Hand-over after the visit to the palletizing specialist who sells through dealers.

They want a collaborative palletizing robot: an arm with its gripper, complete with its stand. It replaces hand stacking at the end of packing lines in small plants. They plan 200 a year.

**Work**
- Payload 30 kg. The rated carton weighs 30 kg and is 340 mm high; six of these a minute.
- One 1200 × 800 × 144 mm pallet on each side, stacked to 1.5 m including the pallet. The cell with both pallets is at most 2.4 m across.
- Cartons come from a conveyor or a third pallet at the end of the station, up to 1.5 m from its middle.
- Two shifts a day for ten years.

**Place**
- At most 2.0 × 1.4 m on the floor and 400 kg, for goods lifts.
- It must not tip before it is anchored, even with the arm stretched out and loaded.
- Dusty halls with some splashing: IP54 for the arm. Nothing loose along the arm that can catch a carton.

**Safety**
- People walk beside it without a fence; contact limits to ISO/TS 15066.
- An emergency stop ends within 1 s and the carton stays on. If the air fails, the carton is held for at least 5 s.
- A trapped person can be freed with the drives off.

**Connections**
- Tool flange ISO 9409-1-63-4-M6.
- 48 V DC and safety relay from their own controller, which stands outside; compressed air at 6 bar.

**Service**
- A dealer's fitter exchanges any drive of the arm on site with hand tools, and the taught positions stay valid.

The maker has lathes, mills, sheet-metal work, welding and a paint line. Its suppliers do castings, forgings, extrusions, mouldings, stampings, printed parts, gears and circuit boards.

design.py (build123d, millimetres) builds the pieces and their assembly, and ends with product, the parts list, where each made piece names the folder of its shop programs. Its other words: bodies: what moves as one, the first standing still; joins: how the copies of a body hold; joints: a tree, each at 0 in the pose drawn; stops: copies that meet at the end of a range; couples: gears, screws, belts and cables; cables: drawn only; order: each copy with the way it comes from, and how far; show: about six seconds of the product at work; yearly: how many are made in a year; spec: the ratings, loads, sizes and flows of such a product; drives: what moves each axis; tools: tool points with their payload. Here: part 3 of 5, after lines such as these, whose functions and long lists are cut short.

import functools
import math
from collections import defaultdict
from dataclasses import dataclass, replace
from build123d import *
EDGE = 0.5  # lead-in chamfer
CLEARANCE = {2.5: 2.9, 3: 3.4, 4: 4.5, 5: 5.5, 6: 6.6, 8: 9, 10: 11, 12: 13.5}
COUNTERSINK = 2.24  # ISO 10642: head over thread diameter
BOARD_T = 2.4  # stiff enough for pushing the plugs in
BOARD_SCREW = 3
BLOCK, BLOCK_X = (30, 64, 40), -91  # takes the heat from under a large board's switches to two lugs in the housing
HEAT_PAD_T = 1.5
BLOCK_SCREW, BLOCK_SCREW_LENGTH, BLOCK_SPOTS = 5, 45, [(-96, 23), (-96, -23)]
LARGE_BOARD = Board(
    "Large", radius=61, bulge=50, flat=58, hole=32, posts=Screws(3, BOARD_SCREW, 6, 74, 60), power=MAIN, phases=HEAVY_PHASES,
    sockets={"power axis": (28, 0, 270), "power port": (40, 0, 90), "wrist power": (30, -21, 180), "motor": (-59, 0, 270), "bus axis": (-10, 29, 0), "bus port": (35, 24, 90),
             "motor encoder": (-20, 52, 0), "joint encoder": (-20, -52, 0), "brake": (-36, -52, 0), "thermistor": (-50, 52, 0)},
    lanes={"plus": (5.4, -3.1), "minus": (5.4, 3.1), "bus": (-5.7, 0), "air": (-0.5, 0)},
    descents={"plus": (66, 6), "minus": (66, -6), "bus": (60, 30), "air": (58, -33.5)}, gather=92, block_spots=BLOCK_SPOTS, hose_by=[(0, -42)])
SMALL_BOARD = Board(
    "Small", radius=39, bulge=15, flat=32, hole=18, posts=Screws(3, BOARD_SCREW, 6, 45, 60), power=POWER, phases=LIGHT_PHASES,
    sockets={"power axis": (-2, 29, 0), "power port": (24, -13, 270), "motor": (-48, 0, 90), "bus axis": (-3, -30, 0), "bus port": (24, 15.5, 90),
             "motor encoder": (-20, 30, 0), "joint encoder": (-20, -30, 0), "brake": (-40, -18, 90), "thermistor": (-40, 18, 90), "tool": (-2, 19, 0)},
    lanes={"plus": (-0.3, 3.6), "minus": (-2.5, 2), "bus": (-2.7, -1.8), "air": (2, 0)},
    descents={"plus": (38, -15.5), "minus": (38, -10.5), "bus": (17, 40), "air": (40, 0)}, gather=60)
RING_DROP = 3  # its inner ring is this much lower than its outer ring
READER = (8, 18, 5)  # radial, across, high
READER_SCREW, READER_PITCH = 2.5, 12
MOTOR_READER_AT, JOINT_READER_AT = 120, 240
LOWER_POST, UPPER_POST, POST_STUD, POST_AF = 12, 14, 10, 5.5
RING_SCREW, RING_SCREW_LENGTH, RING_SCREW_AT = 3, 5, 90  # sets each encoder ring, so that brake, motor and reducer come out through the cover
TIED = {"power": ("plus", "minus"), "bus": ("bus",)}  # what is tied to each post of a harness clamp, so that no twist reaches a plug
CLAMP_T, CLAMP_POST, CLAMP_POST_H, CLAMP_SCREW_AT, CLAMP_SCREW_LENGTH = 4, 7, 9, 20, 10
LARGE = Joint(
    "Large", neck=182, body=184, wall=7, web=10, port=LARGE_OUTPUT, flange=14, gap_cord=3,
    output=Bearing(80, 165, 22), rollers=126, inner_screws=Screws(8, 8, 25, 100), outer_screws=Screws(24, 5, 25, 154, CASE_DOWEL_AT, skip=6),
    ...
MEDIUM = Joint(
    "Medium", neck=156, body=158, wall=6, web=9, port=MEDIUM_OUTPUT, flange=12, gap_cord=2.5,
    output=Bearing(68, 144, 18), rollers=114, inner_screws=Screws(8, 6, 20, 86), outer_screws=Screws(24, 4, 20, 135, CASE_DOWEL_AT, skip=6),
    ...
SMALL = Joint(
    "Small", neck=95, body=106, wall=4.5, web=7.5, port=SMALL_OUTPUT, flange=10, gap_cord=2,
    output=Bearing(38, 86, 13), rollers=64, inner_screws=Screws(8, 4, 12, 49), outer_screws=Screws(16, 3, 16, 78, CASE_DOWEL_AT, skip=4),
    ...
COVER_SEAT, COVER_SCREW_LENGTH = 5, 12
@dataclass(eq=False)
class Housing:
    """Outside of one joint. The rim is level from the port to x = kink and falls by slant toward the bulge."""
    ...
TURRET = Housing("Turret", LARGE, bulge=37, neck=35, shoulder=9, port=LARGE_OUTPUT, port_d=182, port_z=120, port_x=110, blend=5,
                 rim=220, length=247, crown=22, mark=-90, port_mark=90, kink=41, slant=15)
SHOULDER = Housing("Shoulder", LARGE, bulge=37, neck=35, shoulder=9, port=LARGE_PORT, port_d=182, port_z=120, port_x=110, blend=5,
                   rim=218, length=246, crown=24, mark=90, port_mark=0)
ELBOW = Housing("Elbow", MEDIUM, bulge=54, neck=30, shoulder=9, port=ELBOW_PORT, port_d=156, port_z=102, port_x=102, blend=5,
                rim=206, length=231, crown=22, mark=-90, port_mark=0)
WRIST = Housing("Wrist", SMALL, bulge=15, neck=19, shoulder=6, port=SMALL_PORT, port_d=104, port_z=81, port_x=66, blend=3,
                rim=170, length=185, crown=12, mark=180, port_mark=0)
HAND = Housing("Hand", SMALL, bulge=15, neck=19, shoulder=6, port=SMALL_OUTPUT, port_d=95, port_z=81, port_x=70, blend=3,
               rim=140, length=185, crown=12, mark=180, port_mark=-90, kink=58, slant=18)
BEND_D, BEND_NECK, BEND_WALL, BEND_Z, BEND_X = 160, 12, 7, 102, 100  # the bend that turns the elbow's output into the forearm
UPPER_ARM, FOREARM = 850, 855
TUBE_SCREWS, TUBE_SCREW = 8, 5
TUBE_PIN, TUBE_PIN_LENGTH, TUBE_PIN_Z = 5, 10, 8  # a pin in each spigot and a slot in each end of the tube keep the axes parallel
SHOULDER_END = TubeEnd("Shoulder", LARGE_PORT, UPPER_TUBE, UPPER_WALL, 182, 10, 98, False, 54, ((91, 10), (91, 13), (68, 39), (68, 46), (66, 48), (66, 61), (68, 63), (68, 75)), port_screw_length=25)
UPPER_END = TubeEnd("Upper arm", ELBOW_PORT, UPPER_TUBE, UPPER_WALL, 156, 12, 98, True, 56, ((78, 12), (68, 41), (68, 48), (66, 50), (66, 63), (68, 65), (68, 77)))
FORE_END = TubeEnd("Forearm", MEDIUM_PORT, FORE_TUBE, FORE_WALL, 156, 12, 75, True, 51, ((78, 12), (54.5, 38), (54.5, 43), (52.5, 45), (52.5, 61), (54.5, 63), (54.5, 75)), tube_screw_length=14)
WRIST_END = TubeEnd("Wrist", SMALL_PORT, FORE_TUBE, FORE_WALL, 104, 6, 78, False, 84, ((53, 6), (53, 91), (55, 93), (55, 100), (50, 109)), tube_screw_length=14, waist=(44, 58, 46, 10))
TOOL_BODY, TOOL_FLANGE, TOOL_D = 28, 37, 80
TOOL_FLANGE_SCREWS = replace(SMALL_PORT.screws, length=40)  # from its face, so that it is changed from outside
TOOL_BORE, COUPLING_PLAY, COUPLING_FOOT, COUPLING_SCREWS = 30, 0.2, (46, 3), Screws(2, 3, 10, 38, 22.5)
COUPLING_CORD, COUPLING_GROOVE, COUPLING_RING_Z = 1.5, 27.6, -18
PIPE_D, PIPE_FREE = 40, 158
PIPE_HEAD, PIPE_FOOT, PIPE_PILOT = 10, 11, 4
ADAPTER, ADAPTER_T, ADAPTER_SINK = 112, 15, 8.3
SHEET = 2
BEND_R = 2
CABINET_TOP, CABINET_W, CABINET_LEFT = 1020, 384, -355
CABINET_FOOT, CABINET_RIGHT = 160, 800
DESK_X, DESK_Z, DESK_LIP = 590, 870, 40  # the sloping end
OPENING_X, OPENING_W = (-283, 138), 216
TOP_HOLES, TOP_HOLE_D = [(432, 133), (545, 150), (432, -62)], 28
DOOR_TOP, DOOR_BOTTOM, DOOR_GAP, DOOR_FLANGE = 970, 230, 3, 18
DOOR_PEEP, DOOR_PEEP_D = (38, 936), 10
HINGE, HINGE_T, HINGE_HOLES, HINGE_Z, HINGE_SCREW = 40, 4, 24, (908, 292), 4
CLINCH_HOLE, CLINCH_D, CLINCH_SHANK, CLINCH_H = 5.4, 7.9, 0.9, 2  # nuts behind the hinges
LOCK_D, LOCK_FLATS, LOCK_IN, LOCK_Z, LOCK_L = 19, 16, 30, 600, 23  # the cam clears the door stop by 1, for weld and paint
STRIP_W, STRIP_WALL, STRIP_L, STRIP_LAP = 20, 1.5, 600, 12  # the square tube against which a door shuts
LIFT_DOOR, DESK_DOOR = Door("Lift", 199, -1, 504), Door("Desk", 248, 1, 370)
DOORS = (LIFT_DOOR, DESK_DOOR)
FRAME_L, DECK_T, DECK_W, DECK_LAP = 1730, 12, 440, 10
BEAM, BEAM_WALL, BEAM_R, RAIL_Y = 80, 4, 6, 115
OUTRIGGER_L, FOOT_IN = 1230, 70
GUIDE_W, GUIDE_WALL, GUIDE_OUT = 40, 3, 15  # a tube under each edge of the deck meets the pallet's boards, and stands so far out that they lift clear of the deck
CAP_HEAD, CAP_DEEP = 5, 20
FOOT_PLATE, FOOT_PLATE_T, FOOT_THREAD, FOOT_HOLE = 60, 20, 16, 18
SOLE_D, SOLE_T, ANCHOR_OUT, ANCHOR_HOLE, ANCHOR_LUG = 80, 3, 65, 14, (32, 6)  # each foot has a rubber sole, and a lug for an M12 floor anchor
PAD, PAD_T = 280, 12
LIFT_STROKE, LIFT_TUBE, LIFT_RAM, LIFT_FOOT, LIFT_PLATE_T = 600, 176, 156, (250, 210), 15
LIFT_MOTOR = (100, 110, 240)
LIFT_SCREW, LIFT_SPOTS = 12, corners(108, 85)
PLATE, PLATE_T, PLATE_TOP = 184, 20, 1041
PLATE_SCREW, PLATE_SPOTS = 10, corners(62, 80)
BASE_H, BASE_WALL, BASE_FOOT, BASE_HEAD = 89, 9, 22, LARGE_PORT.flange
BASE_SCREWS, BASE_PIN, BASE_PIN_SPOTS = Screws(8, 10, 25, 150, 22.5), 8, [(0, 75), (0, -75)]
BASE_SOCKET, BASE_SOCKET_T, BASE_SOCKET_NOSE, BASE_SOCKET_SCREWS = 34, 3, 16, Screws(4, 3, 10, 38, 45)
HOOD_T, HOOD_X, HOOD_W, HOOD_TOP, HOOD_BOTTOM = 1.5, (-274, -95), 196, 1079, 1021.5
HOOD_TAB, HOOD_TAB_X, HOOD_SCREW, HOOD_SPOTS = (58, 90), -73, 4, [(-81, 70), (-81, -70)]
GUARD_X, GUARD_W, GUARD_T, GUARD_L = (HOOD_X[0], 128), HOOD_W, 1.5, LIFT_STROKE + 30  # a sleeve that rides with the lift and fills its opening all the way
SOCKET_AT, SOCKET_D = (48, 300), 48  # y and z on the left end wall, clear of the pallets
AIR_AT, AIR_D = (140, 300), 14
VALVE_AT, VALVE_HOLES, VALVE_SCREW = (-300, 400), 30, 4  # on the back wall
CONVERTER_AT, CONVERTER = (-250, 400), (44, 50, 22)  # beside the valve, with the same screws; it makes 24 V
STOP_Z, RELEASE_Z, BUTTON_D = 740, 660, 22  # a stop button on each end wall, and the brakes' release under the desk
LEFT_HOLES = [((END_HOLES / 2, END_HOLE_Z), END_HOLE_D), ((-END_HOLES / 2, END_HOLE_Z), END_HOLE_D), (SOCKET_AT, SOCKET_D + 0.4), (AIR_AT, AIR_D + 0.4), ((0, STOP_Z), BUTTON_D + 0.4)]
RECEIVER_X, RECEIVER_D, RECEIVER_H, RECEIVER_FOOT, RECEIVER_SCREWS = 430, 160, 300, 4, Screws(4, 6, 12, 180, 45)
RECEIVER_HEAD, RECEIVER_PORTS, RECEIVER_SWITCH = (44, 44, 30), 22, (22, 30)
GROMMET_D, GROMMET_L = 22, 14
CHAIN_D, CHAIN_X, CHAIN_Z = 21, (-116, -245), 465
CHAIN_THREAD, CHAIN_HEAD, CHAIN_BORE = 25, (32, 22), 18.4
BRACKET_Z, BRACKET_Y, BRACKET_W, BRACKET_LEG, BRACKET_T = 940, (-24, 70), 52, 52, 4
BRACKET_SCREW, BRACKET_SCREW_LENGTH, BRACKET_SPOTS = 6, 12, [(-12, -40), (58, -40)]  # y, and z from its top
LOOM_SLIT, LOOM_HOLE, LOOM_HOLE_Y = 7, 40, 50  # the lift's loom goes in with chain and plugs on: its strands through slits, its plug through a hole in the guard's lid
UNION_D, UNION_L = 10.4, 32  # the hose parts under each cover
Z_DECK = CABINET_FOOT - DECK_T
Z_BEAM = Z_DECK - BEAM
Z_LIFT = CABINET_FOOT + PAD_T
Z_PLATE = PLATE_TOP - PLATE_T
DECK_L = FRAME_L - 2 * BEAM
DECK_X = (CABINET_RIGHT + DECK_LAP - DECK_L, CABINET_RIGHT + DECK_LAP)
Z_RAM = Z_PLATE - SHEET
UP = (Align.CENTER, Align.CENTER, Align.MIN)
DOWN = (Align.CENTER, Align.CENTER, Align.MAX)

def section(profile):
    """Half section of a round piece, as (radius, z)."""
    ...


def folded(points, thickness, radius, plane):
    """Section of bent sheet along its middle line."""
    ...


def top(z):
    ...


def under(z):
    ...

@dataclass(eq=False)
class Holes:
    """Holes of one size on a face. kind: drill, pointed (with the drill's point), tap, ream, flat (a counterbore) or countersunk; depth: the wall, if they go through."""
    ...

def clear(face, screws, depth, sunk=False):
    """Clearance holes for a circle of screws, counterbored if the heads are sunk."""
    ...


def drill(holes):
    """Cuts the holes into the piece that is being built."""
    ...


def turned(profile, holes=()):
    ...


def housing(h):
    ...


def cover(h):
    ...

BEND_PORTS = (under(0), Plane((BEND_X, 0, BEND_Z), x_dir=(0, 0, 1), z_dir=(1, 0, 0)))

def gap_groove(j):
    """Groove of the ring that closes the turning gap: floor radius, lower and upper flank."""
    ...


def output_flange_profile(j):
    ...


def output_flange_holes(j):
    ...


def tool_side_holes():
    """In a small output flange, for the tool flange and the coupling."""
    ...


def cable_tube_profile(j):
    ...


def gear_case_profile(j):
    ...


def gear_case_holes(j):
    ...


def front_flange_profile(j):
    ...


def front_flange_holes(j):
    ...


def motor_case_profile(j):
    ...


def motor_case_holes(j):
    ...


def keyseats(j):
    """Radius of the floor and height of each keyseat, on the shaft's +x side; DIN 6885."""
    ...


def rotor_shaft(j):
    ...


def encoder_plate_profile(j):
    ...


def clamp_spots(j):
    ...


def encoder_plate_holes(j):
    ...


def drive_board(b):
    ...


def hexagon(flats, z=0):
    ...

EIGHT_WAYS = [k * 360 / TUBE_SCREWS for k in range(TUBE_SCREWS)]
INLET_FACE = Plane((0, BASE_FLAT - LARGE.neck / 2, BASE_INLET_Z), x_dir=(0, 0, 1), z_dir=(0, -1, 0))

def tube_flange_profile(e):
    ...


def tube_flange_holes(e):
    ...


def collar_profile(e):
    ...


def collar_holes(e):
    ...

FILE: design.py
# ---------------------------------------------------------------- cabinet; walls and doors lie flat, with x along the cabinet and y up


def cabinet_line(inset):
    """The cabinet from the side, inset from its outside."""
    slope = math.atan2(CABINET_TOP - DESK_Z, CABINET_RIGHT - DESK_X)
    return [(CABINET_LEFT + inset, CABINET_FOOT), (CABINET_LEFT + inset, CABINET_TOP - inset), (DESK_X - inset * math.tan(slope / 2), CABINET_TOP - inset),
            (CABINET_RIGHT - inset, DESK_Z - inset * math.tan(math.pi / 4 - slope / 2)), (CABINET_RIGHT - inset, DESK_Z - DESK_LIP)]


def make_cabinet_shell():
    with BuildPart() as shell:
        extrude(folded(cabinet_line(SHEET / 2), SHEET, BEND_R, Plane.XZ), amount=CABINET_W / 2 - SHEET, both=True)
        with BuildSketch(top(CABINET_TOP)):
            with Locations((sum(OPENING_X) / 2, 0)):
                RectangleRounded(OPENING_X[1] - OPENING_X[0], OPENING_W, 3)
            with Locations(*TOP_HOLES):
                Circle(TOP_HOLE_D / 2)
        extrude(amount=-SHEET, mode=Mode.SUBTRACT)
        with BuildSketch(Plane.YZ.offset(CABINET_LEFT)):
            for spot, d in LEFT_HOLES:
                with Locations(spot):
                    Circle(d / 2)
        extrude(amount=SHEET, mode=Mode.SUBTRACT)
    return shell.part


def wall_outline():
    with BuildSketch() as wall:
        Polygon(*[*cabinet_line(0)[:-1], (CABINET_RIGHT, CABINET_FOOT)][::-1], align=None)
        fillet(wall.vertices().filter_by(lambda v: v.Y > CABINET_FOOT + 1), BEND_R + SHEET)
    return wall.sketch


def hinge_spots(door, side):
    """Screws of a door's hinges; side 1 is the door's, -1 the wall's."""
    return [(door.hinge + side * door.way * HINGE_HOLES / 2, z + dz * HINGE_HOLES / 2) for z in HINGE_Z for dz in (1, -1)]


def front_wall_outline():
    with BuildSketch() as wall:
        add(wall_outline())
        for door in DOORS:
            with Locations((door.x(door.width / 2), (DOOR_TOP + DOOR_BOTTOM) / 2)):
                RectangleRounded(door.width + 2 * DOOR_GAP, DOOR_TOP - DOOR_BOTTOM + 2 * DOOR_GAP, 1, mode=Mode.SUBTRACT)
            with Locations(*hinge_spots(door, -1)):
                Circle(CLINCH_HOLE / 2, mode=Mode.SUBTRACT)
    return wall.sketch


def make_front_wall():
    with BuildPart() as wall:
        extrude(front_wall_outline(), amount=SHEET)
    return wall.part


VALVE_SPOTS, CONVERTER_SPOTS = ([(x, z + side * VALVE_HOLES / 2) for side in (1, -1)] for x, z in (VALVE_AT, CONVERTER_AT))


def back_wall_outline():
    with BuildSketch() as wall:
        add(wall_outline())
        with Locations(*VALVE_SPOTS, *CONVERTER_SPOTS):
            Circle(CLEARANCE[VALVE_SCREW] / 2, mode=Mode.SUBTRACT)
    return wall.sketch


def make_back_wall():
    with BuildPart() as wall:
        extrude(back_wall_outline(), amount=SHEET)
    return wall.part


def end_wall_outline():
    with BuildSketch() as wall:
        with Locations((0, CABINET_FOOT)):
            Rectangle(CABINET_W - 2 * SHEET, DESK_Z - DESK_LIP - CABINET_FOOT, align=(Align.CENTER, Align.MIN))
        with Locations((0, STOP_Z), (0, RELEASE_Z)):
            Circle(BUTTON_D / 2 + 0.2, mode=Mode.SUBTRACT)  # IEC 60947-5-1, 22.3
    return wall.sketch


def make_end_wall():
    with BuildPart() as wall:
        extrude(end_wall_outline(), amount=SHEET)
    return wall.part


def door_cutouts(door):
    with BuildSketch() as cutouts:
        with Locations((door.x(door.width - LOCK_IN), LOCK_Z)):
            Circle(LOCK_D / 2 + 0.2)
            Rectangle(2 * LOCK_D, LOCK_FLATS + 0.4, mode=Mode.INTERSECT)
        with Locations(*hinge_spots(door, 1)):
            Circle(CLINCH_HOLE / 2)
        if door is LIFT_DOOR:
            with Locations(DOOR_PEEP):
                Circle(DOOR_PEEP_D / 2)
    return cutouts.sketch


def door_leaf(door):
    half = SHEET / 2
    line = [(DOOR_BOTTOM + half, SHEET - DOOR_FLANGE), (DOOR_BOTTOM + half, half), (DOOR_TOP - half, half), (DOOR_TOP - half, SHEET - DOOR_FLANGE)]
    with BuildPart() as leaf:
        extrude(folded(line, SHEET, BEND_R, Plane.YZ.offset(door.x(0))), amount=door.width, dir=(door.way, 0, 0))
        extrude(door_cutouts(door), amount=SHEET, mode=Mode.SUBTRACT)
    return leaf.part


def make_lift_door():
    return door_leaf(LIFT_DOOR)


def make_desk_door():
    return door_leaf(DESK_DOOR)


def flat_plate(long, wide, thick, holes=()):
    with BuildPart() as plate:
        with BuildSketch():
            RectangleRounded(long, wide, 3)
        extrude(amount=thick)
        drill(holes)
    return plate.part


def square_tube(wide, wall, length):
    with BuildPart() as tube:
        with BuildSketch(Plane.XZ):
            RectangleRounded(wide, wide, wall + 0.5)
            RectangleRounded(wide - 2 * wall, wide - 2 * wall, 0.5, mode=Mode.SUBTRACT)
        extrude(amount=length / 2, both=True)
    return tube.part


def make_door_stop():
    return square_tube(STRIP_W, STRIP_WALL, STRIP_L)


def make_pallet_guide():
    return square_tube(GUIDE_W, GUIDE_WALL, DECK_L)


def deck_holes():
    middle = sum(DECK_X) / 2
    return [Holes("drill", top(DECK_T), [(x - middle, y) for x, y in LIFT_SPOTS], 16, DECK_T),  # room for the screws' tips
            Holes("tap", top(DECK_T), [(RECEIVER_X - middle + x, y) for x, y in RECEIVER_SCREWS.spots], RECEIVER_SCREWS.m, DECK_T)]


def make_deck():
    return flat_plate(DECK_L, DECK_W, DECK_T, deck_holes())


def lift_pad_holes():
    return [Holes("tap", top(PAD_T), LIFT_SPOTS, LIFT_SCREW, PAD_T)]


def make_lift_pad():
    return flat_plate(PAD, PAD, PAD_T, lift_pad_holes())


def foot_plate_holes():
    return [Holes("tap", top(FOOT_PLATE_T), [(0, 0)], FOOT_THREAD, FOOT_PLATE_T)]


def make_foot_plate():
    with BuildPart() as plate:
        Box(FOOT_PLATE, FOOT_PLATE, FOOT_PLATE_T, align=UP)
        drill(foot_plate_holes())
    return plate.part


def bracket_cutouts():
    with BuildSketch() as cutouts:
        for y, d in ((0, CHAIN_THREAD + 0.5), (SOCKET_AT[0], GROMMET_D)):
            with Locations((CHAIN_X[0] + LIFT_TUBE / 2, y)):
                Circle(d / 2)
                Rectangle(BRACKET_W, LOOM_SLIT, align=(Align.MAX, Align.CENTER))
    return cutouts.sketch


def make_cable_bracket():
    """Its back lies on x = 0 and its top on z = 0."""
    half = BRACKET_T / 2
    with BuildPart() as bracket:
        line = [(-BRACKET_W, -half), (-half, -half), (-half, -BRACKET_LEG)]
        extrude(folded(line, BRACKET_T, BRACKET_T, Plane.XZ.offset(-BRACKET_Y[0])), amount=BRACKET_Y[1] - BRACKET_Y[0], dir=(0, 1, 0))
        extrude(bracket_cutouts(), amount=-BRACKET_T, mode=Mode.SUBTRACT)
        drill([Holes("drill", Plane.YZ, BRACKET_SPOTS, CLEARANCE[BRACKET_SCREW], BRACKET_T)])
    return bracket.part


def beam_holes(length):
    return [Holes("drill", under(-BEAM / 2), [(side * (length / 2 - FOOT_IN), 0) for side in (1, -1)], FOOT_HOLE, BEAM_WALL)]


def beam(length, holes):
    with BuildPart() as tube:
        with BuildSketch(Plane.YZ):
            RectangleRounded(BEAM, BEAM, BEAM_R)
            RectangleRounded(BEAM - 2 * BEAM_WALL, BEAM - 2 * BEAM_WALL, BEAM_R - BEAM_WALL, mode=Mode.SUBTRACT)
        extrude(amount=length / 2, both=True)
        drill(holes)
    return tube.part


def make_frame_rail():
    return beam(DECK_L, beam_holes(DECK_L))  # the holes vent it


def make_outrigger():
    return beam(OUTRIGGER_L, beam_holes(OUTRIGGER_L))


# ---------------------------------------------------------------- bought parts of the station


def beam_slice(inset, z):
    with BuildSketch(top(z)) as sketch:
        RectangleRounded(BEAM - 2 * inset, BEAM - 2 * inset, max(BEAM_R - inset, 0.5))
    return sketch.sketch


def make_beam_cap():
    """The tube runs down from z = 0; the ribs are drawn as they lie in it."""
    with BuildPart() as cap:
        extrude(beam_slice(0, 0), amount=CAP_HEAD)
        fillet(cap.faces().sort_by(Axis.Z)[-1].edges(), 2)
        extrude(beam_slice(BEAM_WALL + 1.2, 0), amount=-CAP_DEEP)
        for k in range(1, 5):
            extrude(beam_slice(BEAM_WALL, -k * CAP_DEEP / 5), amount=1)
        extrude(beam_slice(BEAM_WALL + 3, 0), amount=-CAP_DEEP, mode=Mode.SUBTRACT)
    return cap.part


def make_levelling_foot():
    """Its stud swivels in the base, so the lug stays where it is put."""
    wide, thick = ANCHOR_LUG
    with BuildPart() as foot:
        revolve(section([(0, SOLE_T), (SOLE_D / 2, SOLE_T), (SOLE_D / 2, 10), (16, 20), (FOOT_THREAD / 2, 20), (FOOT_THREAD / 2, 110, 1), (0, 110)]), Axis.Z)
        extrude(hexagon(24, 20), amount=10)
        with BuildSketch(top(SOLE_T)):
            SlotCenterPoint((ANCHOR_OUT / 2, 0), (0, 0), wide)
            with Locations((ANCHOR_OUT, 0)):
                Circle(ANCHOR_HOLE / 2, mode=Mode.SUBTRACT)
        extrude(amount=thick)
    return foot.part


def make_foot_sole():
    return turned([(0, 0), (SOLE_D / 2, 0, EDGE), (SOLE_D / 2, SOLE_T), (0, SOLE_T)])


COLUMN_HOLES = Holes("drill", Plane((-LIFT_TUBE / 2, 0, BRACKET_Z - Z_LIFT), x_dir=(0, -1, 0), z_dir=(-1, 0, 0)), [(-y, z) for y, z in BRACKET_SPOTS],
                     BRACKET_SCREW, BRACKET_SCREW_LENGTH - BRACKET_T + 1, False)  # tapped, for the bracket


def make_lift_column():
    high = Z_PLATE - Z_LIFT - 2 * LIFT_PLATE_T
    with BuildPart() as column:
        Box(*LIFT_FOOT, LIFT_PLATE_T, align=UP)
        with BuildSketch():
            RectangleRounded(LIFT_TUBE, LIFT_TUBE, 10)
        extrude(amount=high)
        with Locations((-(LIFT_TUBE + LIFT_MOTOR[0]) / 2, 0, LIFT_PLATE_T)):
            Box(*LIFT_MOTOR, align=UP)  # servo motor with brake, and its belt case
        with BuildSketch(top(LIFT_PLATE_T)):
            RectangleRounded(LIFT_RAM + 0.2, LIFT_RAM + 0.2, 6)
            Circle(12.5, mode=Mode.SUBTRACT)  # ball screw 25 x 5
        extrude(amount=high - 60, mode=Mode.SUBTRACT)
        with BuildSketch(top(high - 60)):
            RectangleRounded(LIFT_RAM + 0.2, LIFT_RAM + 0.2, 6)
        extrude(amount=60, mode=Mode.SUBTRACT)
        drill([Holes("drill", top(LIFT_PLATE_T), LIFT_SPOTS, CLEARANCE[LIFT_SCREW], LIFT_PLATE_T), COLUMN_HOLES])
    return column.part


def make_lift_ram():
    high = Z_RAM - Z_LIFT
    with BuildPart() as ram:
        with BuildSketch(top(LIFT_PLATE_T)):
            RectangleRounded(LIFT_RAM, LIFT_RAM, 6)
            Circle(12.7, mode=Mode.SUBTRACT)
        extrude(amount=50)  # the ball nut's carrier
        with BuildSketch(top(LIFT_PLATE_T)):
            RectangleRounded(LIFT_RAM, LIFT_RAM, 6)
            Rectangle(LIFT_RAM - 16, LIFT_RAM - 16, mode=Mode.SUBTRACT)
        extrude(amount=high - LIFT_PLATE_T)
        with Locations((0, 0, high)):
            Box(PLATE - 4, PLATE - 4, LIFT_PLATE_T + 3, align=DOWN)
        drill([Holes("drill", top(high), PLATE_SPOTS, PLATE_SCREW, LIFT_PLATE_T + 2, False)])
    return ram.part


def hinge_leaf(side):
    """One leaf of a surface hinge that lies on z = 0 with its pin along y; side 1 has the middle knuckle, side -1 the pin."""
    pin = Location((0, 0, HINGE_T), (90, 0, 0))
    with BuildPart() as leaf:
        with BuildSketch():
            RectangleRounded(HINGE, HINGE, 5)
            with Locations((-side * HINGE / 2, 0)):
                Rectangle(HINGE, HINGE, mode=Mode.SUBTRACT)
        extrude(amount=HINGE_T)
        with Locations(pin):
            Cylinder(HINGE_T + 0.2, HINGE, mode=Mode.SUBTRACT)
        for y, long in [(0, 15.8)] if side > 0 else [(14, 12), (-14, 12)]:
            with Locations((0, y, 0)):
                with Locations(pin):
                    Cylinder(HINGE_T - 0.1, long)
                with Locations((side * 3, 0, 0)):
                    Box(6, long, HINGE_T, align=UP)
        with Locations(pin):
            Cylinder(2.03, HINGE, mode=Mode.SUBTRACT) if side > 0 else Cylinder(2, HINGE)
        with Locations(*[(side * HINGE_HOLES / 2, y * HINGE_HOLES / 2, HINGE_T) for y in (1, -1)]):
            CounterSinkHole(CLEARANCE[HINGE_SCREW] / 2, COUNTERSINK * HINGE_SCREW / 2, HINGE_T, 90)
    return leaf.part


def panel_part(thread, head, high, long, bore):
    """A round part that goes through a wall on z = 0 and is held by a nut behind it."""
    return turned([(bore / 2, -long), (thread / 2, -long, EDGE), (thread / 2, 0), (head / 2, 0), (head / 2, high, 1), (bore / 2, high)])


def make_lock_barrel():
    with BuildPart() as lock:
        add(panel_part(LOCK_D, 23, 2.5, LOCK_L, 13.1))
        with Locations(*[(0, side * (LOCK_FLATS / 2 + 2), 0) for side in (1, -1)]):
            Box(LOCK_D, 4, LOCK_L, align=DOWN, mode=Mode.SUBTRACT)
    return lock.part


def make_lock_core():
    with BuildPart() as core:
        revolve(section([(0, -LOCK_L - 0.1), (6.5, -LOCK_L - 0.1), (6.5, 2.6), (8, 2.6), (8, 4, EDGE), (0, 4)]), Axis.Z)
        Box(7, 7, LOCK_L + 3, align=DOWN)
        with Locations((0, 0, 4)):
            Box(2, 8, 12, align=DOWN, mode=Mode.SUBTRACT)
    return core.part


def make_lock_cam():
    with BuildPart() as cam:
        with BuildSketch(top(-LOCK_L - 0.1)):
            SlotCenterPoint((LOCK_IN / 2 - 1, 0), (0, 0), 17)
            Rectangle(7, 7, mode=Mode.SUBTRACT)
        extrude(amount=-2)
    return cam.part


def make_stop_button():
    return turned([(0, -18), (BUTTON_D / 2, -18, EDGE), (BUTTON_D / 2, 0), (15, 0), (15, 10), (10, 12), (10, 20), (20, 22), (20, 30, 4), (0, 33)])


def make_release_button():
    return turned([(0, -18), (BUTTON_D / 2, -18, EDGE), (BUTTON_D / 2, 0), (15, 0), (15, 14, 1), (12, 14), (12, 10), (0, 10)])


def contact_block():
    with BuildPart() as block:
        Box(30, 40, 45, align=DOWN)
        Cylinder(BUTTON_D / 2, 18, align=DOWN, mode=Mode.SUBTRACT)
    return block.part


def make_air_receiver():
    """It stands on z = 0. Its head has the inlet and the outlet toward -x, and the pressure switch on top."""
    r, foot = RECEIVER_D / 2, RECEIVER_SCREWS.circle / 2 + 10
    with BuildPart() as receiver:
        Cylinder(r, RECEIVER_H, align=UP)
        fillet(receiver.edges().sort_by(Axis.Z)[-1], r / 2)
        Cylinder(foot, RECEIVER_FOOT, align=UP)
        with Locations((0, 0, RECEIVER_H)):
            Box(*RECEIVER_HEAD, align=UP)
            Cylinder(RECEIVER_SWITCH[0] / 2, RECEIVER_HEAD[2] + RECEIVER_SWITCH[1], align=UP)
        with Locations(*[Location((-RECEIVER_HEAD[0] / 2, side * RECEIVER_PORTS / 2, RECEIVER_H + RECEIVER_HEAD[2] / 2), (0, -90, 0)) for side in (1, -1)]):
            Cylinder(6, 14, align=UP)
        drill(clear(top(RECEIVER_FOOT), RECEIVER_SCREWS, RECEIVER_FOOT))
    return receiver.part


def make_air_valve():
    """It lies on z = 0; supply and outlet are push-in ports at +y, the coil is at -y."""
    with BuildPart() as valve:
        Box(35, 56, 22, align=UP)
        with Locations((0, -48, 0)):
            Box(29, 40, 22, align=UP)
        with Locations(*[Location((x, 28, 11), (-90, 0, 0)) for x in (-9, 9)]):
            Cylinder(6, 14, align=UP)
        drill([Holes("drill", under(0), [(0, side * VALVE_HOLES / 2) for side in (1, -1)], VALVE_SCREW, 8, False)])
    return valve.part


def make_converter():
    """It lies on z = 0; its cable comes out at -y."""
    with BuildPart() as converter:
        Box(*CONVERTER, align=UP)
        drill([Holes("drill", under(0), [(0, side * VALVE_HOLES / 2) for side in (1, -1)], VALVE_SCREW, 8, False)])
    return converter.part


# ---------------------------------------------------------------- one function for each piece of a family


def make_turret_housing():
    return housing(TURRET)


def make_turret_cover():
    return cover(TURRET)


def make_shoulder_housing():
    return housing(SHOULDER)


def make_shoulder_cover():
    return cover(SHOULDER)


def make_elbow_housing():
    return housing(ELBOW)


def make_elbow_cover():
    return cover(ELBOW)


def make_wrist_housing():
    return housing(WRIST)


def make_wrist_cover():
    return cover(WRIST)


def make_hand_housing():
    return housing(HAND)


def make_hand_cover():
    return cover(HAND)


def make_large_output_flange():
    return turned(output_flange_profile(LARGE), output_flange_holes(LARGE))


def make_large_gear_case():
    return turned(gear_case_profile(LARGE), gear_case_holes(LARGE))


def make_large_front_flange():
    return turned(front_flange_profile(LARGE), front_flange_holes(LARGE))


def make_large_motor_case():
    return turned(motor_case_profile(LARGE), motor_case_holes(LARGE))


def make_large_encoder_plate():
    return turned(encoder_plate_profile(LARGE), encoder_plate_holes(LARGE))


def make_large_cable_tube():
    return turned(cable_tube_profile(LARGE))


def make_large_rotor_shaft():
    return rotor_shaft(LARGE)


def make_medium_output_flange():
    return turned(output_flange_profile(MEDIUM), output_flange_holes(MEDIUM))


def make_medium_gear_case():
    return turned(gear_case_profile(MEDIUM), gear_case_holes(MEDIUM))


def make_medium_front_flange():
    return turned(front_flange_profile(MEDIUM), front_flange_holes(MEDIUM))


def make_medium_motor_case():
    return turned(motor_case_profile(MEDIUM), motor_case_holes(MEDIUM))


def make_medium_encoder_plate():
    return turned(encoder_plate_profile(MEDIUM), encoder_plate_holes(MEDIUM))


def make_medium_cable_tube():
    return turned(cable_tube_profile(MEDIUM))


def make_medium_rotor_shaft():
    return rotor_shaft(MEDIUM)


def make_small_output_flange():
    return turned(output_flange_profile(SMALL), output_flange_holes(SMALL) + tool_side_holes())


def make_small_gear_case():
    return turned(gear_case_profile(SMALL), gear_case_holes(SMALL))


def make_small_front_flange():
    return turned(front_flange_profile(SMALL), front_flange_holes(SMALL))


def make_small_motor_case():
    return turned(motor_case_profile(SMALL), motor_case_holes(SMALL))


def make_small_encoder_plate():
    return turned(encoder_plate_profile(SMALL), encoder_plate_holes(SMALL))


def make_small_cable_tube():
    return turned(cable_tube_profile(SMALL))


def make_small_rotor_shaft():
    return rotor_shaft(SMALL)


def make_large_drive_board():
    return drive_board(LARGE_BOARD)


def make_small_drive_board():
    return drive_board(SMALL_BOARD)


def make_shoulder_tube_flange():
    return turned(tube_flange_profile(SHOULDER_END), tube_flange_holes(SHOULDER_END))


def make_shoulder_collar():
    return turned(collar_profile(SHOULDER_END), collar_holes(SHOULDER_END))


def make_upper_arm_tube_flange():
    return turned(tube_flange_profile(UPPER_END), tube_flange_holes(UPPER_END))


def make_upper_arm_collar():
    return turned(collar_profile(UPPER_END), collar_holes(UPPER_END))


def make_forearm_tube_flange():
    return turned(tube_flange_profile(FORE_END), tube_flange_holes(FORE_END))


def make_forearm_collar():
    return turned(collar_profile(FORE_END), collar_holes(FORE_END))


def make_wrist_tube_flange():
    return turned(tube_flange_profile(WRIST_END), tube_flange_holes(WRIST_END))


def make_wrist_collar():
    return turned(collar_profile(WRIST_END), collar_holes(WRIST_END))


# ---------------------------------------------------------------- where the joints stand


def frame(origin, z, x):
    return Plane(origin, x_dir=x, z_dir=z).location


def spot(at, point=(0, 0, 0)):
    return [round(v, 3) for v in (at * Pos(*point)).position]


def way(at, direction=(0, 0, 1)):
    return [round(b - a, 6) for a, b in zip(at.position, (at * Pos(*direction)).position)]


FLIP = Rot(180, 0, 0)
AT_BASE = Pos(0, 0, PLATE_TOP)
AT_J1 = frame((0, 0, PLATE_TOP + BASE_H), (0, 0, 1), (0, -1, 0))
AT_INLET = AT_J1 * Pos(0, 0, -BASE_H) * INLET_FACE.location
AT_J2 = AT_J1 * TURRET.port_plane.location
AT_UPPER_TUBE = AT_J2 * SHOULDER.port_plane.location
AT_J3 = AT_J2 * Pos(UPPER_ARM, 0, SHOULDER.port_z - ELBOW.port_z) * Rot(0, 0, 180)
AT_BEND = AT_J3 * FLIP * Rot(0, 0, 90)
AT_FORE_TUBE = AT_BEND * BEND_PORTS[1].location
AT_J4 = AT_BEND * Pos(FOREARM, 0, BEND_Z - WRIST.port_z) * Rot(0, 0, 180)
AT_J5 = frame(spot(AT_J4, (0, 0, -HAND.port_x))[:2] + [AT_J4.position.Z - HAND.port_z], (0, 0, 1), (0, 1, 0))
AT_PIPE_FOOT = AT_J5 * Pos(0, 0, -TOOL_FLANGE - PIPE_HEAD - PIPE_FREE - PIPE_FOOT)
AT_GRIPPER = Pos(*spot(AT_PIPE_FOOT, (0, 0, -ADAPTER_T))) * Rot(0, 0, 180)
AT_FRONT = frame((0, SHEET - CABINET_W / 2, 0), (0, -1, 0), (1, 0, 0))
AT_BACK = frame((0, CABINET_W / 2, 0), (0, -1, 0), (1, 0, 0))
AT_END = frame((CABINET_RIGHT - SHEET, 0, 0), (1, 0, 0), (0, 1, 0))
AT_LEFT = frame((CABINET_LEFT + SHEET, 0, 0), (-1, 0, 0), (0, -1, 0))


@dataclass(eq=False)
class Drive:
    """One axis of the arm: its housing, where it stands, where its output flange lies, the bodies of housing and output, and the socket of its board that stays empty.

    loop: the corners of the slack between its port and its clamp, where the joint at the port twists the harness; risers: each strand's way up from there.
    """

    name: str
    housing: Housing
    at: Location
    at_output: Location
    case: str
    output: str
    case_moves: bool
    range: tuple
    speed: float
    spare: str
    loop: tuple = ()
    risers: dict = None


J1 = Drive("base", TURRET, AT_J1, AT_J1, "turret", "lift", True, (-360, 360), 90, "wrist power",
           loop=((82.5, 0, 120), (82.5, 55, 120), (82.5, 55, 70), (82.5, -55, 70), (82.5, -55, 128)),
           risers={"plus": [(86, -58, 160), (66, 6, 184)], "minus": [(78, -58, 162), (66, -6, 188)], "bus": [(60, 30, 172)], "air": [(58, -33.5, 160)]})
J2 = Drive("shoulder", SHOULDER, AT_J2, AT_J2, "upper arm", "turret", True, (-360, 360), 90, "wrist power")
J3 = Drive("elbow", ELBOW, AT_J3, AT_BEND * BEND_PORTS[0].location, "upper arm", "forearm", False, (-250, 70), 120, "power axis")  # 160 each way from straight
J4 = Drive("wrist pitch", WRIST, AT_J4, AT_J5 * HAND.port_plane.location, "forearm", "hand", False, (-360, 360), 180, "tool")
J5 = Drive("tool turn", HAND, AT_J5, AT_J5, "hand", "tool", False, (-360, 360), 180, "power axis",
           loop=((40, 0, 81), (34, 32, 79), (-4, 40, 77), (-38, 30, 77), (-50, 0, 77), (-38, -30, 77), (-4, -40, 79), (22, -34, 86)),
           risers={"plus": [(38, -15.5, 110)], "minus": [(38, -10.5, 106)], "bus": [(42, 0, 88), (17, 40, 110)], "air": [(36, -28, 92), (40, 0, 96)]})
DRIVES = (J1, J2, J3, J4, J5)

# ---------------------------------------------------------------- the copies, their bodies and joins, and the order of assembly

PLACES, BODIES, JOINS, GROUPS = defaultdict(list), defaultdict(list, station=[]), [], []
JOINTS, COUPLES, MOTORS, STOPS = [], [], [], []


def place(name, body, *locations):
    """Sets copies of a piece on a body, and gives their names."""
    first = len(PLACES[name]) + 1
    PLACES[name] += locations
    names = [f"{name}-{first + k}" for k in range(len(locations))]
    BODIES[body] += names
    return names

def put(names, at=None, direction=(0, 0, 1), travel=60):
    return {"put": names, "from": way(at, direction), "travel": travel} if at else {"put": names}


def thread_in(names, at, *moves):
    """What goes in round a corner: the moves from its place outward."""
    return {"put": names, "path": [way(at, move) for move in moves]}


def group(name, steps):
    GROUPS.append({"group": name, "steps": steps})
    return ["@" + name]


def join(how, first, *others):
    JOINS.extend([a, b, how] for a in first for names in others for b in names)


def screw_in(body, at, m, length, spots, z=0, travel=60, kind="Screw"):
    """Screws whose heads bear on height z of that frame, driven from above."""
    return put(place(f"{kind} M{m}x{length}", body, *[at * Pos(x, y, z) for x, y in spots]), at, travel=travel)


def bolt(body, at, screws, z, travel=60):
    return screw_in(body, at, screws.m, screws.length, screws.spots, z, travel)


def port_dowel(port, body, at, carrier):
    pin = place(f"Dowel {port.dowel}x{port.dowel_length}", body, at * Pos(*port.dowel_spot, -port.dowel_length / 2))
    join("press", pin, carrier)
    return put(pin, at)


def socket_frame(d, use):
    x, y, angle = d.housing.joint.board.sockets[use]
    return d.at * Pos(x, y, d.housing.joint.z_board + BOARD_T) * Rot(0, 0, angle)


def fit_board(d):
    """The last joint's second bus plug holds the terminator."""
    j, at = d.housing.joint, d.at
    z_top = j.z_board + BOARD_T
    board, grommet = place(f"{j.board.name} drive board", d.case, at * Pos(0, 0, j.z_board)), place(f"{j.name} harness grommet", d.case, at * Pos(0, 0, z_top))
    sockets, plugs, below = [], [], []
    for use in j.board.sockets:
        c = j.board.connector(use)
        sockets += place(f"{c.name} socket", d.case, socket_frame(d, use))
        if use != d.spare:
            plugs += place(f"{c.name} plug", d.case, socket_frame(d, use))
            join("press", plugs[-1:], sockets[-1:])  # plugged in: it holds by its contacts and its lock
    if j.board.block_spots:
        block, pad = (place(name, d.case, at * Pos(BLOCK_X, 0, z)) for name, z in (("Heat block", j.z_lugs), ("Heat pad", j.z_board - HEAT_PAD_T)))
        join("glue", pad, block, board)  # it cures between them before the plugs go in
        below += [put(block, at, travel=100), screw_in(d.case, at, BLOCK_SCREW, BLOCK_SCREW_LENGTH, j.board.block_spots, j.z_lugs + BLOCK[2] - BLOCK_SCREW - 0.5), {"put": pad, "in_place": "poured"}]
    if d.loop:
        at_clamp = at * Pos(0, 0, j.z_plate_top)
        clamp, ties = place(f"{j.name} harness clamp", d.case, at_clamp), [place(f"{j.name} {kind} tie", d.case, at_clamp * Pos(0, 0, CLAMP_T)) for kind in TIED]
        join("tie", clamp, *ties)
        below += [put(clamp, at), screw_in(d.case, at_clamp, BOARD_SCREW, CLAMP_SCREW_LENGTH, clamp_spots(j), CLAMP_T), *[{"put": tie, "in_place": "tied"} for tie in ties]]
    join("solder", board, sockets)
    join("press", board, grommet)
    return [*below, put(group(d.name + " board", [put(board), put(sockets, at)]), at), bolt(d.case, at, j.board.posts, z_top), put(grommet, at, travel=30), put(plugs, at)]


def build_cartridge(d):
    """Stacks one joint upright at the bench, from its output flange to its encoders. Gives the group."""
    j, at, spinning = d.housing.joint, d.at, d.name + " rotor"
    far, down, side = d.housing.length + 40, (0, 0, -1), (1, 0, 0)
    own = lambda piece, body, z=0, where=at: place(f"{j.name} {piece}", body, where * Pos(0, 0, z))

    flange, tube, gap_seal = own("output flange", d.output, where=d.at_output), own("cable tube", d.output), own("gap ring", d.output, sum(gap_groove(j)[1:]) / 2)
    bearing = own("output bearing inner", d.output) + own("output bearing outer", d.case)
    cup, spline, cam = own("flexspline", d.output), own("circular spline", d.case), own("wave generator", spinning)
    shim, bush = own("friction shim", d.output), own("harness bush", d.output, where=d.at_output)
    grommet = place(f"Lead grommet {j.lead_hole}", d.case, at * Pos(-j.barrel / 2, 0, j.z_leads) * Rot(0, -90, 0))
    at_key = at * Rot(0, 0, RING_SCREW_AT)
    ring_screws = [place(f"Set screw M{RING_SCREW}x{RING_SCREW_LENGTH}", body, at_key * Pos(radius + RING_SCREW_LENGTH, 0, z) * Rot(0, 90, 0)) for body, (radius, z) in zip((spinning, d.output), j.ring_seats)]
    sunk = j.grease_seat[1] / 2
    flange_ring, case_ring = own("flange ring", d.output, j.z_bearing + sunk), own("case ring", d.case, j.z_gear_case - sunk)
    spline_rings = [own("spline ring", d.case, z) for z in (j.z_spline - sunk, j.z_front + sunk)]
    pin = place("Dowel {}x{}".format(*j.case_dowel), d.case, at * Pos(*j.case_dowel_spot, j.z_gear_case))
    gear_case, front, motor_case, plate = (own(piece, d.case) for piece in ("gear case", "front flange", "motor case", "encoder plate"))
    shaft, magnets, stack, coils = own("rotor shaft", spinning), own("motor rotor", spinning), own("motor stator", d.case), own("motor windings", d.case)
    front_bearing, rear_bearing = (own("rotor bearing inner", spinning, z) + own("rotor bearing outer", d.case, z) for z in (j.z_front_bearing, j.z_rear))
    steady = own("tube bearing inner", d.output, j.z_plate_top - j.steady.width) + own("tube bearing outer", d.case, j.z_plate_top - j.steady.width)
    seal, spring, clip = own("shaft seal", d.case, j.z_seal), own("wave spring", d.case, j.z_rear + j.bearing.width), own("circlip", spinning, j.z_spline - j.clip.thick)
    tube_seal = own("inner seal", spinning, j.z_shaft)
    cam_key, brake_key = (place(f"Key {j.key[0]}x{j.key[1]}", spinning, at * Pos(floor, 0, z)) for floor, z in keyseats(j))
    brake = own("brake body", d.case) + own("brake disc", spinning)
    motor_ring, joint_ring = own("motor encoder ring", spinning), own("joint encoder ring", d.output)
    at_readers = [at * Rot(0, 0, MOTOR_READER_AT) * Pos(j.track, 0, j.z_plate) * FLIP, at * Rot(0, 0, JOINT_READER_AT) * Pos(j.track, 0, j.z_plate_top)]
    posts = [[at * Pos(x, y, z) for x, y in j.board.posts.spots] for z in (j.z_post, j.z_plate_top)]

    join("glue", flange, tube, bush)  # retaining compound
    join("glue", shaft, magnets)
    join("glue", stack, motor_case)
    join("press", shaft, front_bearing[:1], rear_bearing[:1], cam_key, brake_key, tube_seal)
    join("press", motor_case, grommet)
    join("press", front, front_bearing[1:], seal)
    join("press", plate, steady[1:])
    join("press", gear_case, pin)

    output = group(d.name + " output", [put(flange), {"put": gap_seal, "in_place": "opened"}, put(tube, at), put(bush, at, down, 20)])
    spindle = group(d.name + " spindle", [put(shaft), put(magnets, at, travel=120), put(rear_bearing, at), put(brake_key, at, side, 20), put(front_bearing, at, down), put(front, at, down),
                                           put(seal, at, down), thread_in(cam_key, at, (8, 0, 0), (0, 0, -40)), put(cam, at, down), put(clip, at, down, 20), put(tube_seal, at, down, 20)])
    motor = group(d.name + " motor", [put(motor_case), put(stack + coils, at, down, 80), put(grommet, at, (-1, 0, 0), 20)])
    readers = [step for where in at_readers for step in (put(place("Encoder reader", d.case, where), where),
                                                          screw_in(d.case, where, READER_SCREW, 6, [(0, s * READER_PITCH / 2) for s in (1, -1)], READER[2] - 3))]
    encoders = group(d.name + " encoders", [put(plate), put(steady, at), *readers])
    case = group(d.name + " gear case", [put(gear_case), put(pin, at)])
    steps = [
        put(output), put(flange_ring, at, travel=far), put(bearing, at, travel=far), bolt(d.output, at, j.inner_screws, j.z_gear_case - RING_DROP - j.inner_screws.m - 0.5, far),
        put(shim, at, travel=far), put(cup, at, travel=far), bolt(d.output, at, j.boss_screws, j.z_boss + j.boss_height, far),
        put(case_ring, at, travel=far), put(case, at, travel=far), bolt(d.case, at, j.case_screws, j.z_web - j.case_screws.m - 0.5, far),
        put(spline_rings[0], at, travel=far), put(spline, at, travel=far), put(spline_rings[1], at, travel=far),
        put(spindle, at, travel=far), put(spring, at, travel=far), put(motor, at, travel=far), bolt(d.case, at, j.spline_screws, j.z_motor_case + j.motor_foot, far),
        put(brake, at, travel=far), bolt(d.case, at, j.brake_screws, j.z_post, far), put(motor_ring, at, travel=far), put(ring_screws[0], at_key, side, 40),
        put(place(f"Standoff M3x{LOWER_POST}", d.case, *posts[0]), at), put(encoders, at), put(place(f"Standoff M3x{UPPER_POST}", d.case, *posts[1]), at), put(joint_ring, at),
        put(ring_screws[1], at_key, side, 40)]

    fixed, moves = (d.output, d.case) if d.case_moves else (d.case, d.output)
    JOINTS.append({"name": d.name, "type": "hinge", "on": fixed, "moves": moves, "at": spot(at), "axis": way(at), "range": list(d.range)})
    JOINTS.append({"name": spinning, "type": "hinge", "on": d.case, "moves": spinning, "at": spot(at, (0, 0, j.z_stack)), "axis": way(at)})
    COUPLES.append({"follows": spinning, "drive": d.name, "ratio": j.ratio if d.case_moves else -j.ratio, "between": cam + cup, "unit": True})
    MOTORS.append({"joint": d.name, "by": stack + magnets, "rated": j.rated, "peak": j.peak, "speed": d.speed, "brake": True})
    return group(d.name + " cartridge", steps)


def fit_housing(d):
    """The housing goes over its cartridge; then come board and cover. Gives the steps and the housing."""
    h, j, at = d.housing, d.housing.joint, d.at
    shell, lid, cord = (place(f"{h.name} {piece}", d.case, at) for piece in ("housing", "cover", "cover cord"))
    union = place("Hose union", d.case, at * Pos(*j.board.descents["air"], j.z_board - UNION_L / 2))
    lid = group(d.name + " cover", [put(lid), put(cord, at, (0, 0, -1), 80)])
    return [put(shell, at, travel=h.length + 40), bolt(d.case, at, j.outer_screws, j.z_web + j.web, h.length + 40), *fit_board(d), put(union, at, travel=100), put(lid, at, travel=100),
            put(place(f"Screw M{j.cover_screw}x{COVER_SCREW_LENGTH}", d.case, *[at * Pos(x, y, z + COVER_SEAT) for x, y, z in h.cover_seats]), at, travel=120)], shell


def build_joint(d, carrier):
    """Screws a closed cartridge to the port of the piece that its output drives, and houses it. Gives the steps and the housing."""
    j = d.housing.joint
    mount = [port_dowel(j.port, d.output, d.at_output, carrier), put(build_cartridge(d), d.at), bolt(d.output, d.at_output, j.port.screws, j.flange - j.port.screws.m - 0.5, d.housing.length)]
    steps, shell = fit_housing(d)
    return mount + steps, shell


def build_hand():
    """The last joint: coupling and tool flange go onto its cartridge from outside. Gives the steps and the housing."""
    at, down = J5.at, (0, 0, -1)
    cartridge, (steps, shell) = build_cartridge(J5), fit_housing(J5)
    coupling = place("Flange coupling", "tool", at) + place("Flange coupling ring", "tool", at * Pos(0, 0, COUPLING_RING_Z))
    flange = place("Tool flange", "tool", at)
    pinned = group("tool flange", [put(flange), port_dowel(SMALL.port, "tool", at, flange)])
    return [put(cartridge), put(coupling, at, down), bolt("tool", at * FLIP, COUPLING_SCREWS, SMALL.port.pilot + COUPLING_FOOT[1]), *steps,
            put(pinned, at, down), bolt("tool", at * FLIP, TOOL_FLANGE_SCREWS, TOOL_FLANGE - TOOL_FLANGE_SCREWS.m - 0.5)], shell


def fit_tube_flange(e, body, at, carrier):
    flange = place(f"{e.name} tube flange", body, at)
    seat = e.flange - (e.port.screws.m + 0.5) * e.sunk
    pin = place(f"Dowel {TUBE_PIN}x{TUBE_PIN_LENGTH}", body, at * Pos(e.tube / 2 - 0.3 - TUBE_PIN_LENGTH, 0, e.z_seat + TUBE_PIN_Z) * Rot(0, 90, 0))
    join("press", flange, pin)
    pinned = group(e.name.lower() + " tube flange", [put(flange), put(pin, at, (1, 0, 0), 20)])
    steps = [port_dowel(e.port, body, at, carrier), put(pinned, at), screw_in(body, at, e.port.screws.m, e.port_screw_length, e.port.screws.spots, seat, 120)]
    if e.waist:
        plugs = place("Key hole plug", body, *[at * Pos(x, y, e.z_seat) for x, y in e.port.screws.spots])
        join("press", flange, plugs)
        steps.append(put(plugs, at))
    return steps, flange


def fit_tube(name, body, ends, frames, flanges, far_group, length):
    """Collar, tube and second collar go onto the near flange; then the far flange comes with all that it carries."""
    tube = place(name, body, frames[0] * Pos(0, 0, ends[0].z_seat))
    collars = [place(f"{e.name} collar", body, at) for e, at in zip(ends, frames)]
    join("glue", tube, *flanges)  # epoxy; spigots, shoulders and pins set the tube, and the radial screws back the bond up
    steps = [put(collars[0], frames[0], travel=120), put(tube, frames[0], travel=120), put(collars[1], frames[0], travel=160), put(far_group, frames[0], travel=160)]
    for e, at in zip(ends, frames):
        steps += [screw_in(body, at * Rot(0, 0, a) * Pos(e.neck - 0.25, 0, e.screws_z) * Rot(0, 90, 0), TUBE_SCREW, e.tube_screw_length, [(0, 0)], travel=30, kind="Countersunk screw") for a in EIGHT_WAYS]
    return steps


def clinch(body, sheet, doors, side):
    """Nuts for the hinges, pressed in from behind."""
    nuts = place("Clinch nut", body, *[AT_FRONT * Pos(*xy) * FLIP for door in doors for xy in hinge_spots(door, side)])
    join("press", sheet, nuts)
    return put(nuts, AT_FRONT, (0, 0, -1), 30)


def fit_chain_end(body, x, z, wall):
    """It hangs under a plate whose underside is at z."""
    at = Pos(x, 0, z)
    return [put(place("Chain end", body, at * FLIP), at, (0, 0, -1), 30), put(place("Chain end nut", body, at * Pos(0, 0, wall)), at, travel=30)]


def build_station():
    here, middle, z_beam = Pos(), sum(DECK_X) / 2, Z_BEAM + BEAM / 2
    crosses = (DECK_X[0] - BEAM / 2, DECK_X[1] + BEAM / 2)
    feet = [(x, side * (OUTRIGGER_L / 2 - FOOT_IN)) for x in crosses for side in (1, -1)]
    rails = place("Frame rail", "station", Pos(middle, RAIL_Y, z_beam), Pos(middle, -RAIL_Y, z_beam))
    beams = [place("Outrigger", "station", Pos(x, 0, z_beam) * Rot(0, 0, 90)) for x in crosses]
    guides = place("Pallet guide", "station", *[Pos(middle, side * ((DECK_W - GUIDE_W) / 2 + GUIDE_OUT), Z_DECK - GUIDE_W / 2) * Rot(0, 0, 90) for side in (1, -1)])
    bracket = place("Cable bracket", "station", Pos(-LIFT_TUBE / 2, 0, BRACKET_Z))
    grommet = place("Inlet grommet", "station", Pos(CHAIN_X[0], SOCKET_AT[0], BRACKET_Z))
    at_feet = [Pos(x, y, 0) * Rot(0, 0, 180 * (x < 0)) for x, y in feet]
    studs, soles = place("Levelling foot", "station", *at_feet), place("Foot sole", "station", *at_feet)
    plates = place("Foot plate", "station", *[Pos(x, y, Z_BEAM - FOOT_PLATE_T) for x, y in feet])
    deck, pad = place("Deck", "station", Pos(middle, 0, Z_DECK)), place("Lift pad", "station", Pos(0, 0, CABINET_FOOT))
    shell, front, back, end = (place(name, "station", at) for name, at in (("Cabinet shell", here), ("Front wall", AT_FRONT), ("Back wall", AT_BACK), ("End wall", AT_END)))
    strips = place("Door stop", "station", *[AT_FRONT * Pos(door.x(door.width + DOOR_GAP - STRIP_LAP + STRIP_W / 2), LOCK_Z, -STRIP_W / 2) for door in DOORS])
    join("weld", rails, *beams, deck)  # MAG fillets; the thin walls are stitched
    join("weld", beams[0], plates[:2])
    join("weld", beams[1], plates[2:])
    join("weld", deck, pad, shell, front, back, end)
    join("weld", shell + end, front, back)
    join("weld", shell, end)
    join("weld", deck, guides)
    for stud, sole in zip(studs, soles):
        join("glue", [stud], [sole])  # vulcanised on
    join("press", bracket, grommet)
    join("weld", front, strips)
    column, ram = place("Lift column", "station", Pos(0, 0, Z_LIFT)), place("Lift ram", "lift", Pos(0, 0, Z_LIFT))
    steps = [put(deck), put(rails, here, (0, 0, -1), 20), put(guides, here, (0, 0, -1), 20), put(beams[0], here, (-1, 0, 0), 20), put(beams[1], here, (1, 0, 0), 20), put(plates, here, (0, 0, -1), 20),
             put(pad, here), put(shell, here, travel=100), put(end, here, (1, 0, 0)), put(back, here, (0, 1, 0)), put(group("front wall", [put(front), put(strips, here, (0, 1, 0)), clinch("station", front, DOORS, -1)]), here, (0, -1, 0)),
             put(place("Foot nut", "station", *[Pos(x, y, Z_BEAM - FOOT_PLATE_T - 8) for x, y in feet]), here, (0, 0, -1), 80),
             put(studs, here, (0, 0, -1), 80), put(soles, here, (0, 0, -1), 20)]
    for beam_, x in zip(beams, crosses):
        for side in (1, -1):
            at = Pos(x, side * OUTRIGGER_L / 2, z_beam) * Rot(-90 * side, 0, 0)
            cap = place("Beam cap", "station", at)
            join("press", beam_, cap)
            steps.append(put(cap, at, travel=30))
    at_bracket = Pos(0, 0, Z_LIFT) * COLUMN_HOLES.face.location
    lift = group("lift column", [put(column + ram), put(bracket, at_bracket), screw_in("station", at_bracket, BRACKET_SCREW, BRACKET_SCREW_LENGTH, COLUMN_HOLES.spots, BRACKET_T),
                                 *fit_chain_end("station", CHAIN_X[0], BRACKET_Z - BRACKET_T, BRACKET_T), put(grommet, here, travel=30)])
    steps += [put(lift, here, travel=900), screw_in("station", here, LIFT_SCREW, 30, LIFT_SPOTS, Z_LIFT + LIFT_PLATE_T, 900)]
    JOINTS.append({"name": "lift", "type": "slide", "on": "station", "moves": "lift", "at": [0, 0, Z_PLATE], "axis": [0, 0, 1], "range": [0, LIFT_STROKE]})
    MOTORS.append({"joint": "lift", "by": column + ram, "rated": 2500, "peak": 4000, "speed": 100, "brake": True})

    for name, (y, z) in (("Arm socket", SOCKET_AT), ("Air inlet", AIR_AT)):
        at = AT_LEFT * Pos(-y, z)
        steps += [put(place(name, "station", at * Pos(0, 0, SHEET)), at), thread_in(place(name + " nut", "station", at * FLIP), here, (35, 0, 0), (0, -y - 100, 0), (80, 0, 0), (0, -300, 0))]
    for name, at, inward in (("Stop", AT_LEFT * Pos(0, STOP_Z), 80), ("Stop", AT_END * Pos(0, STOP_Z), -300), ("Release", AT_END * Pos(0, RELEASE_Z), -300)):
        steps += [put(place(name + " button", "station", at * Pos(0, 0, SHEET)), at), thread_in(place(name + " contacts", "station", at), here, (inward, 0, 0), (0, -300, 0))]
    at_receiver = Pos(RECEIVER_X, 0, CABINET_FOOT)
    steps += [thread_in(place("Air receiver", "station", at_receiver), here, (0, 0, 90), (0, -400, 0)),
              thread_in(bolt("station", at_receiver, RECEIVER_SCREWS, RECEIVER_FOOT)["put"], here, (0, 0, RECEIVER_H + 20), (0, -400, 0)),
              thread_in(place("Air valve", "station", AT_BACK * Pos(*VALVE_AT, SHEET)), here, (0, -60, 0), (92, 0, 0), (0, -400, 0)),
              screw_in("station", AT_BACK * FLIP, VALVE_SCREW, 8, [(x, -y) for x, y in VALVE_SPOTS], kind="Button screw"),
              put(place("Converter", "station", AT_BACK * Pos(*CONVERTER_AT, SHEET)), here, (0, -1, 0), 460),
              screw_in("station", AT_BACK * FLIP, VALVE_SCREW, 8, [(x, -y) for x, y in CONVERTER_SPOTS], kind="Button screw")]

    for door, strip, cam_way in ((DESK_DOOR, strips[1], [(0, 40, 0), (-700, 0, 0), (0, -150, 0)]), (LIFT_DOOR, strips[0], [(0, 100, 0), (70, 0, 0), (0, 0, 500)])):
        name = door.name.lower() + " door"
        leaf = place(f"{door.name} door", name, AT_FRONT)
        at_lock = AT_FRONT * Pos(door.x(door.width - LOCK_IN), LOCK_Z, SHEET) * Rot(0, 0, 90 - 90 * door.way)
        shell, core, cam = place("Lock barrel", name, at_lock), place("Lock core", name + " lock", at_lock), place("Lock cam", name + " lock", at_lock)
        at_hinges = [AT_FRONT * Pos(door.hinge, z, SHEET) * Rot(0, 0, 90 - 90 * door.way) for z in HINGE_Z]
        fixed, moving = place("Hinge frame leaf", "station", *at_hinges), place("Hinge door leaf", name, *at_hinges)
        locked = group(name, [put(leaf), clinch(name, leaf, [door], 1), put(shell + core, AT_FRONT), put(place("Lock nut", name, at_lock * Pos(0, 0, -SHEET) * FLIP), AT_FRONT, (0, 0, -1), 30)])
        steps += [put(locked, AT_FRONT), *[put([a, b], AT_FRONT) for a, b in zip(fixed, moving)],
                  *[screw_in(body, AT_FRONT, HINGE_SCREW, 8, hinge_spots(door, s), SHEET + HINGE_T, 30, "Countersunk screw") for body, s in ((name, 1), ("station", -1))],
                  thread_in(cam, here, *cam_way)]
        STOPS.append({"joint": name, "at": 0, "between": [*leaf, strip]})
        JOINTS.append({"name": name, "type": "hinge", "on": "station", "moves": name, "at": spot(at_hinges[0], (0, 0, HINGE_T)), "axis": [0, 0, -door.way], "range": [0, 170], "after": {name + " lock": 90}})
        JOINTS.append({"name": name + " lock", "type": "hinge", "on": name, "moves": name + " lock", "at": spot(at_lock), "axis": way(at_lock), "holds_by": shell + core})
    return steps


def build_base():
    at_plate = Pos(0, 0, Z_PLATE)
    plate, base = place("Mounting plate", "lift", at_plate), place("Base", "lift", AT_J1 * Pos(0, 0, -BASE_H))
    pins = place(f"Dowel {BASE_PIN}x20", "lift", *[AT_BASE * Pos(x, y, -10) for x, y in BASE_PIN_SPOTS])
    socket_, plug_ = place("Base socket", "lift", AT_INLET), place("Base plug", "lift", AT_INLET)
    join("press", plate, pins)
    join("press", socket_, plug_)  # plugged in: it holds by its contacts and its locking ring
    at_guard = Pos(sum(GUARD_X) / 2, 0, Z_RAM)
    walls, lid = place("Guard wall", "lift", at_guard, at_guard * Rot(0, 0, 180)), place("Guard lid", "lift", Pos(0, 0, Z_RAM))
    join("weld", lid, walls)  # TIG, stitched inside
    join("weld", walls[:1], walls[1:])
    guard = group("guard", [put(lid), *[put([wall], at_guard, (0, 0, -1), 20) for wall in walls], *fit_chain_end("lift", CHAIN_X[1], Z_RAM, SHEET)])
    foot = group("foot", [put(plate), put(pins, at_plate), put(base, at_plate), bolt("lift", at_plate * FLIP, BASE_SCREWS, -BASE_SCREWS.m - 0.5),
                          put(socket_, AT_INLET), bolt("lift", AT_INLET, BASE_SOCKET_SCREWS, BASE_SOCKET_T)])
    return [put(guard, at_plate, travel=GUARD_L + 20), put(foot, at_plate), screw_in("lift", at_plate, PLATE_SCREW, 25, PLATE_SPOTS, PLATE_T - PLATE_SCREW - 0.5), put(plug_, AT_INLET, travel=30),
            put(place("Hood", "lift", Pos()), at_plate, travel=100), screw_in("lift", AT_BASE, HOOD_SCREW, 8, HOOD_SPOTS, HOOD_T, kind="Button screw")], base
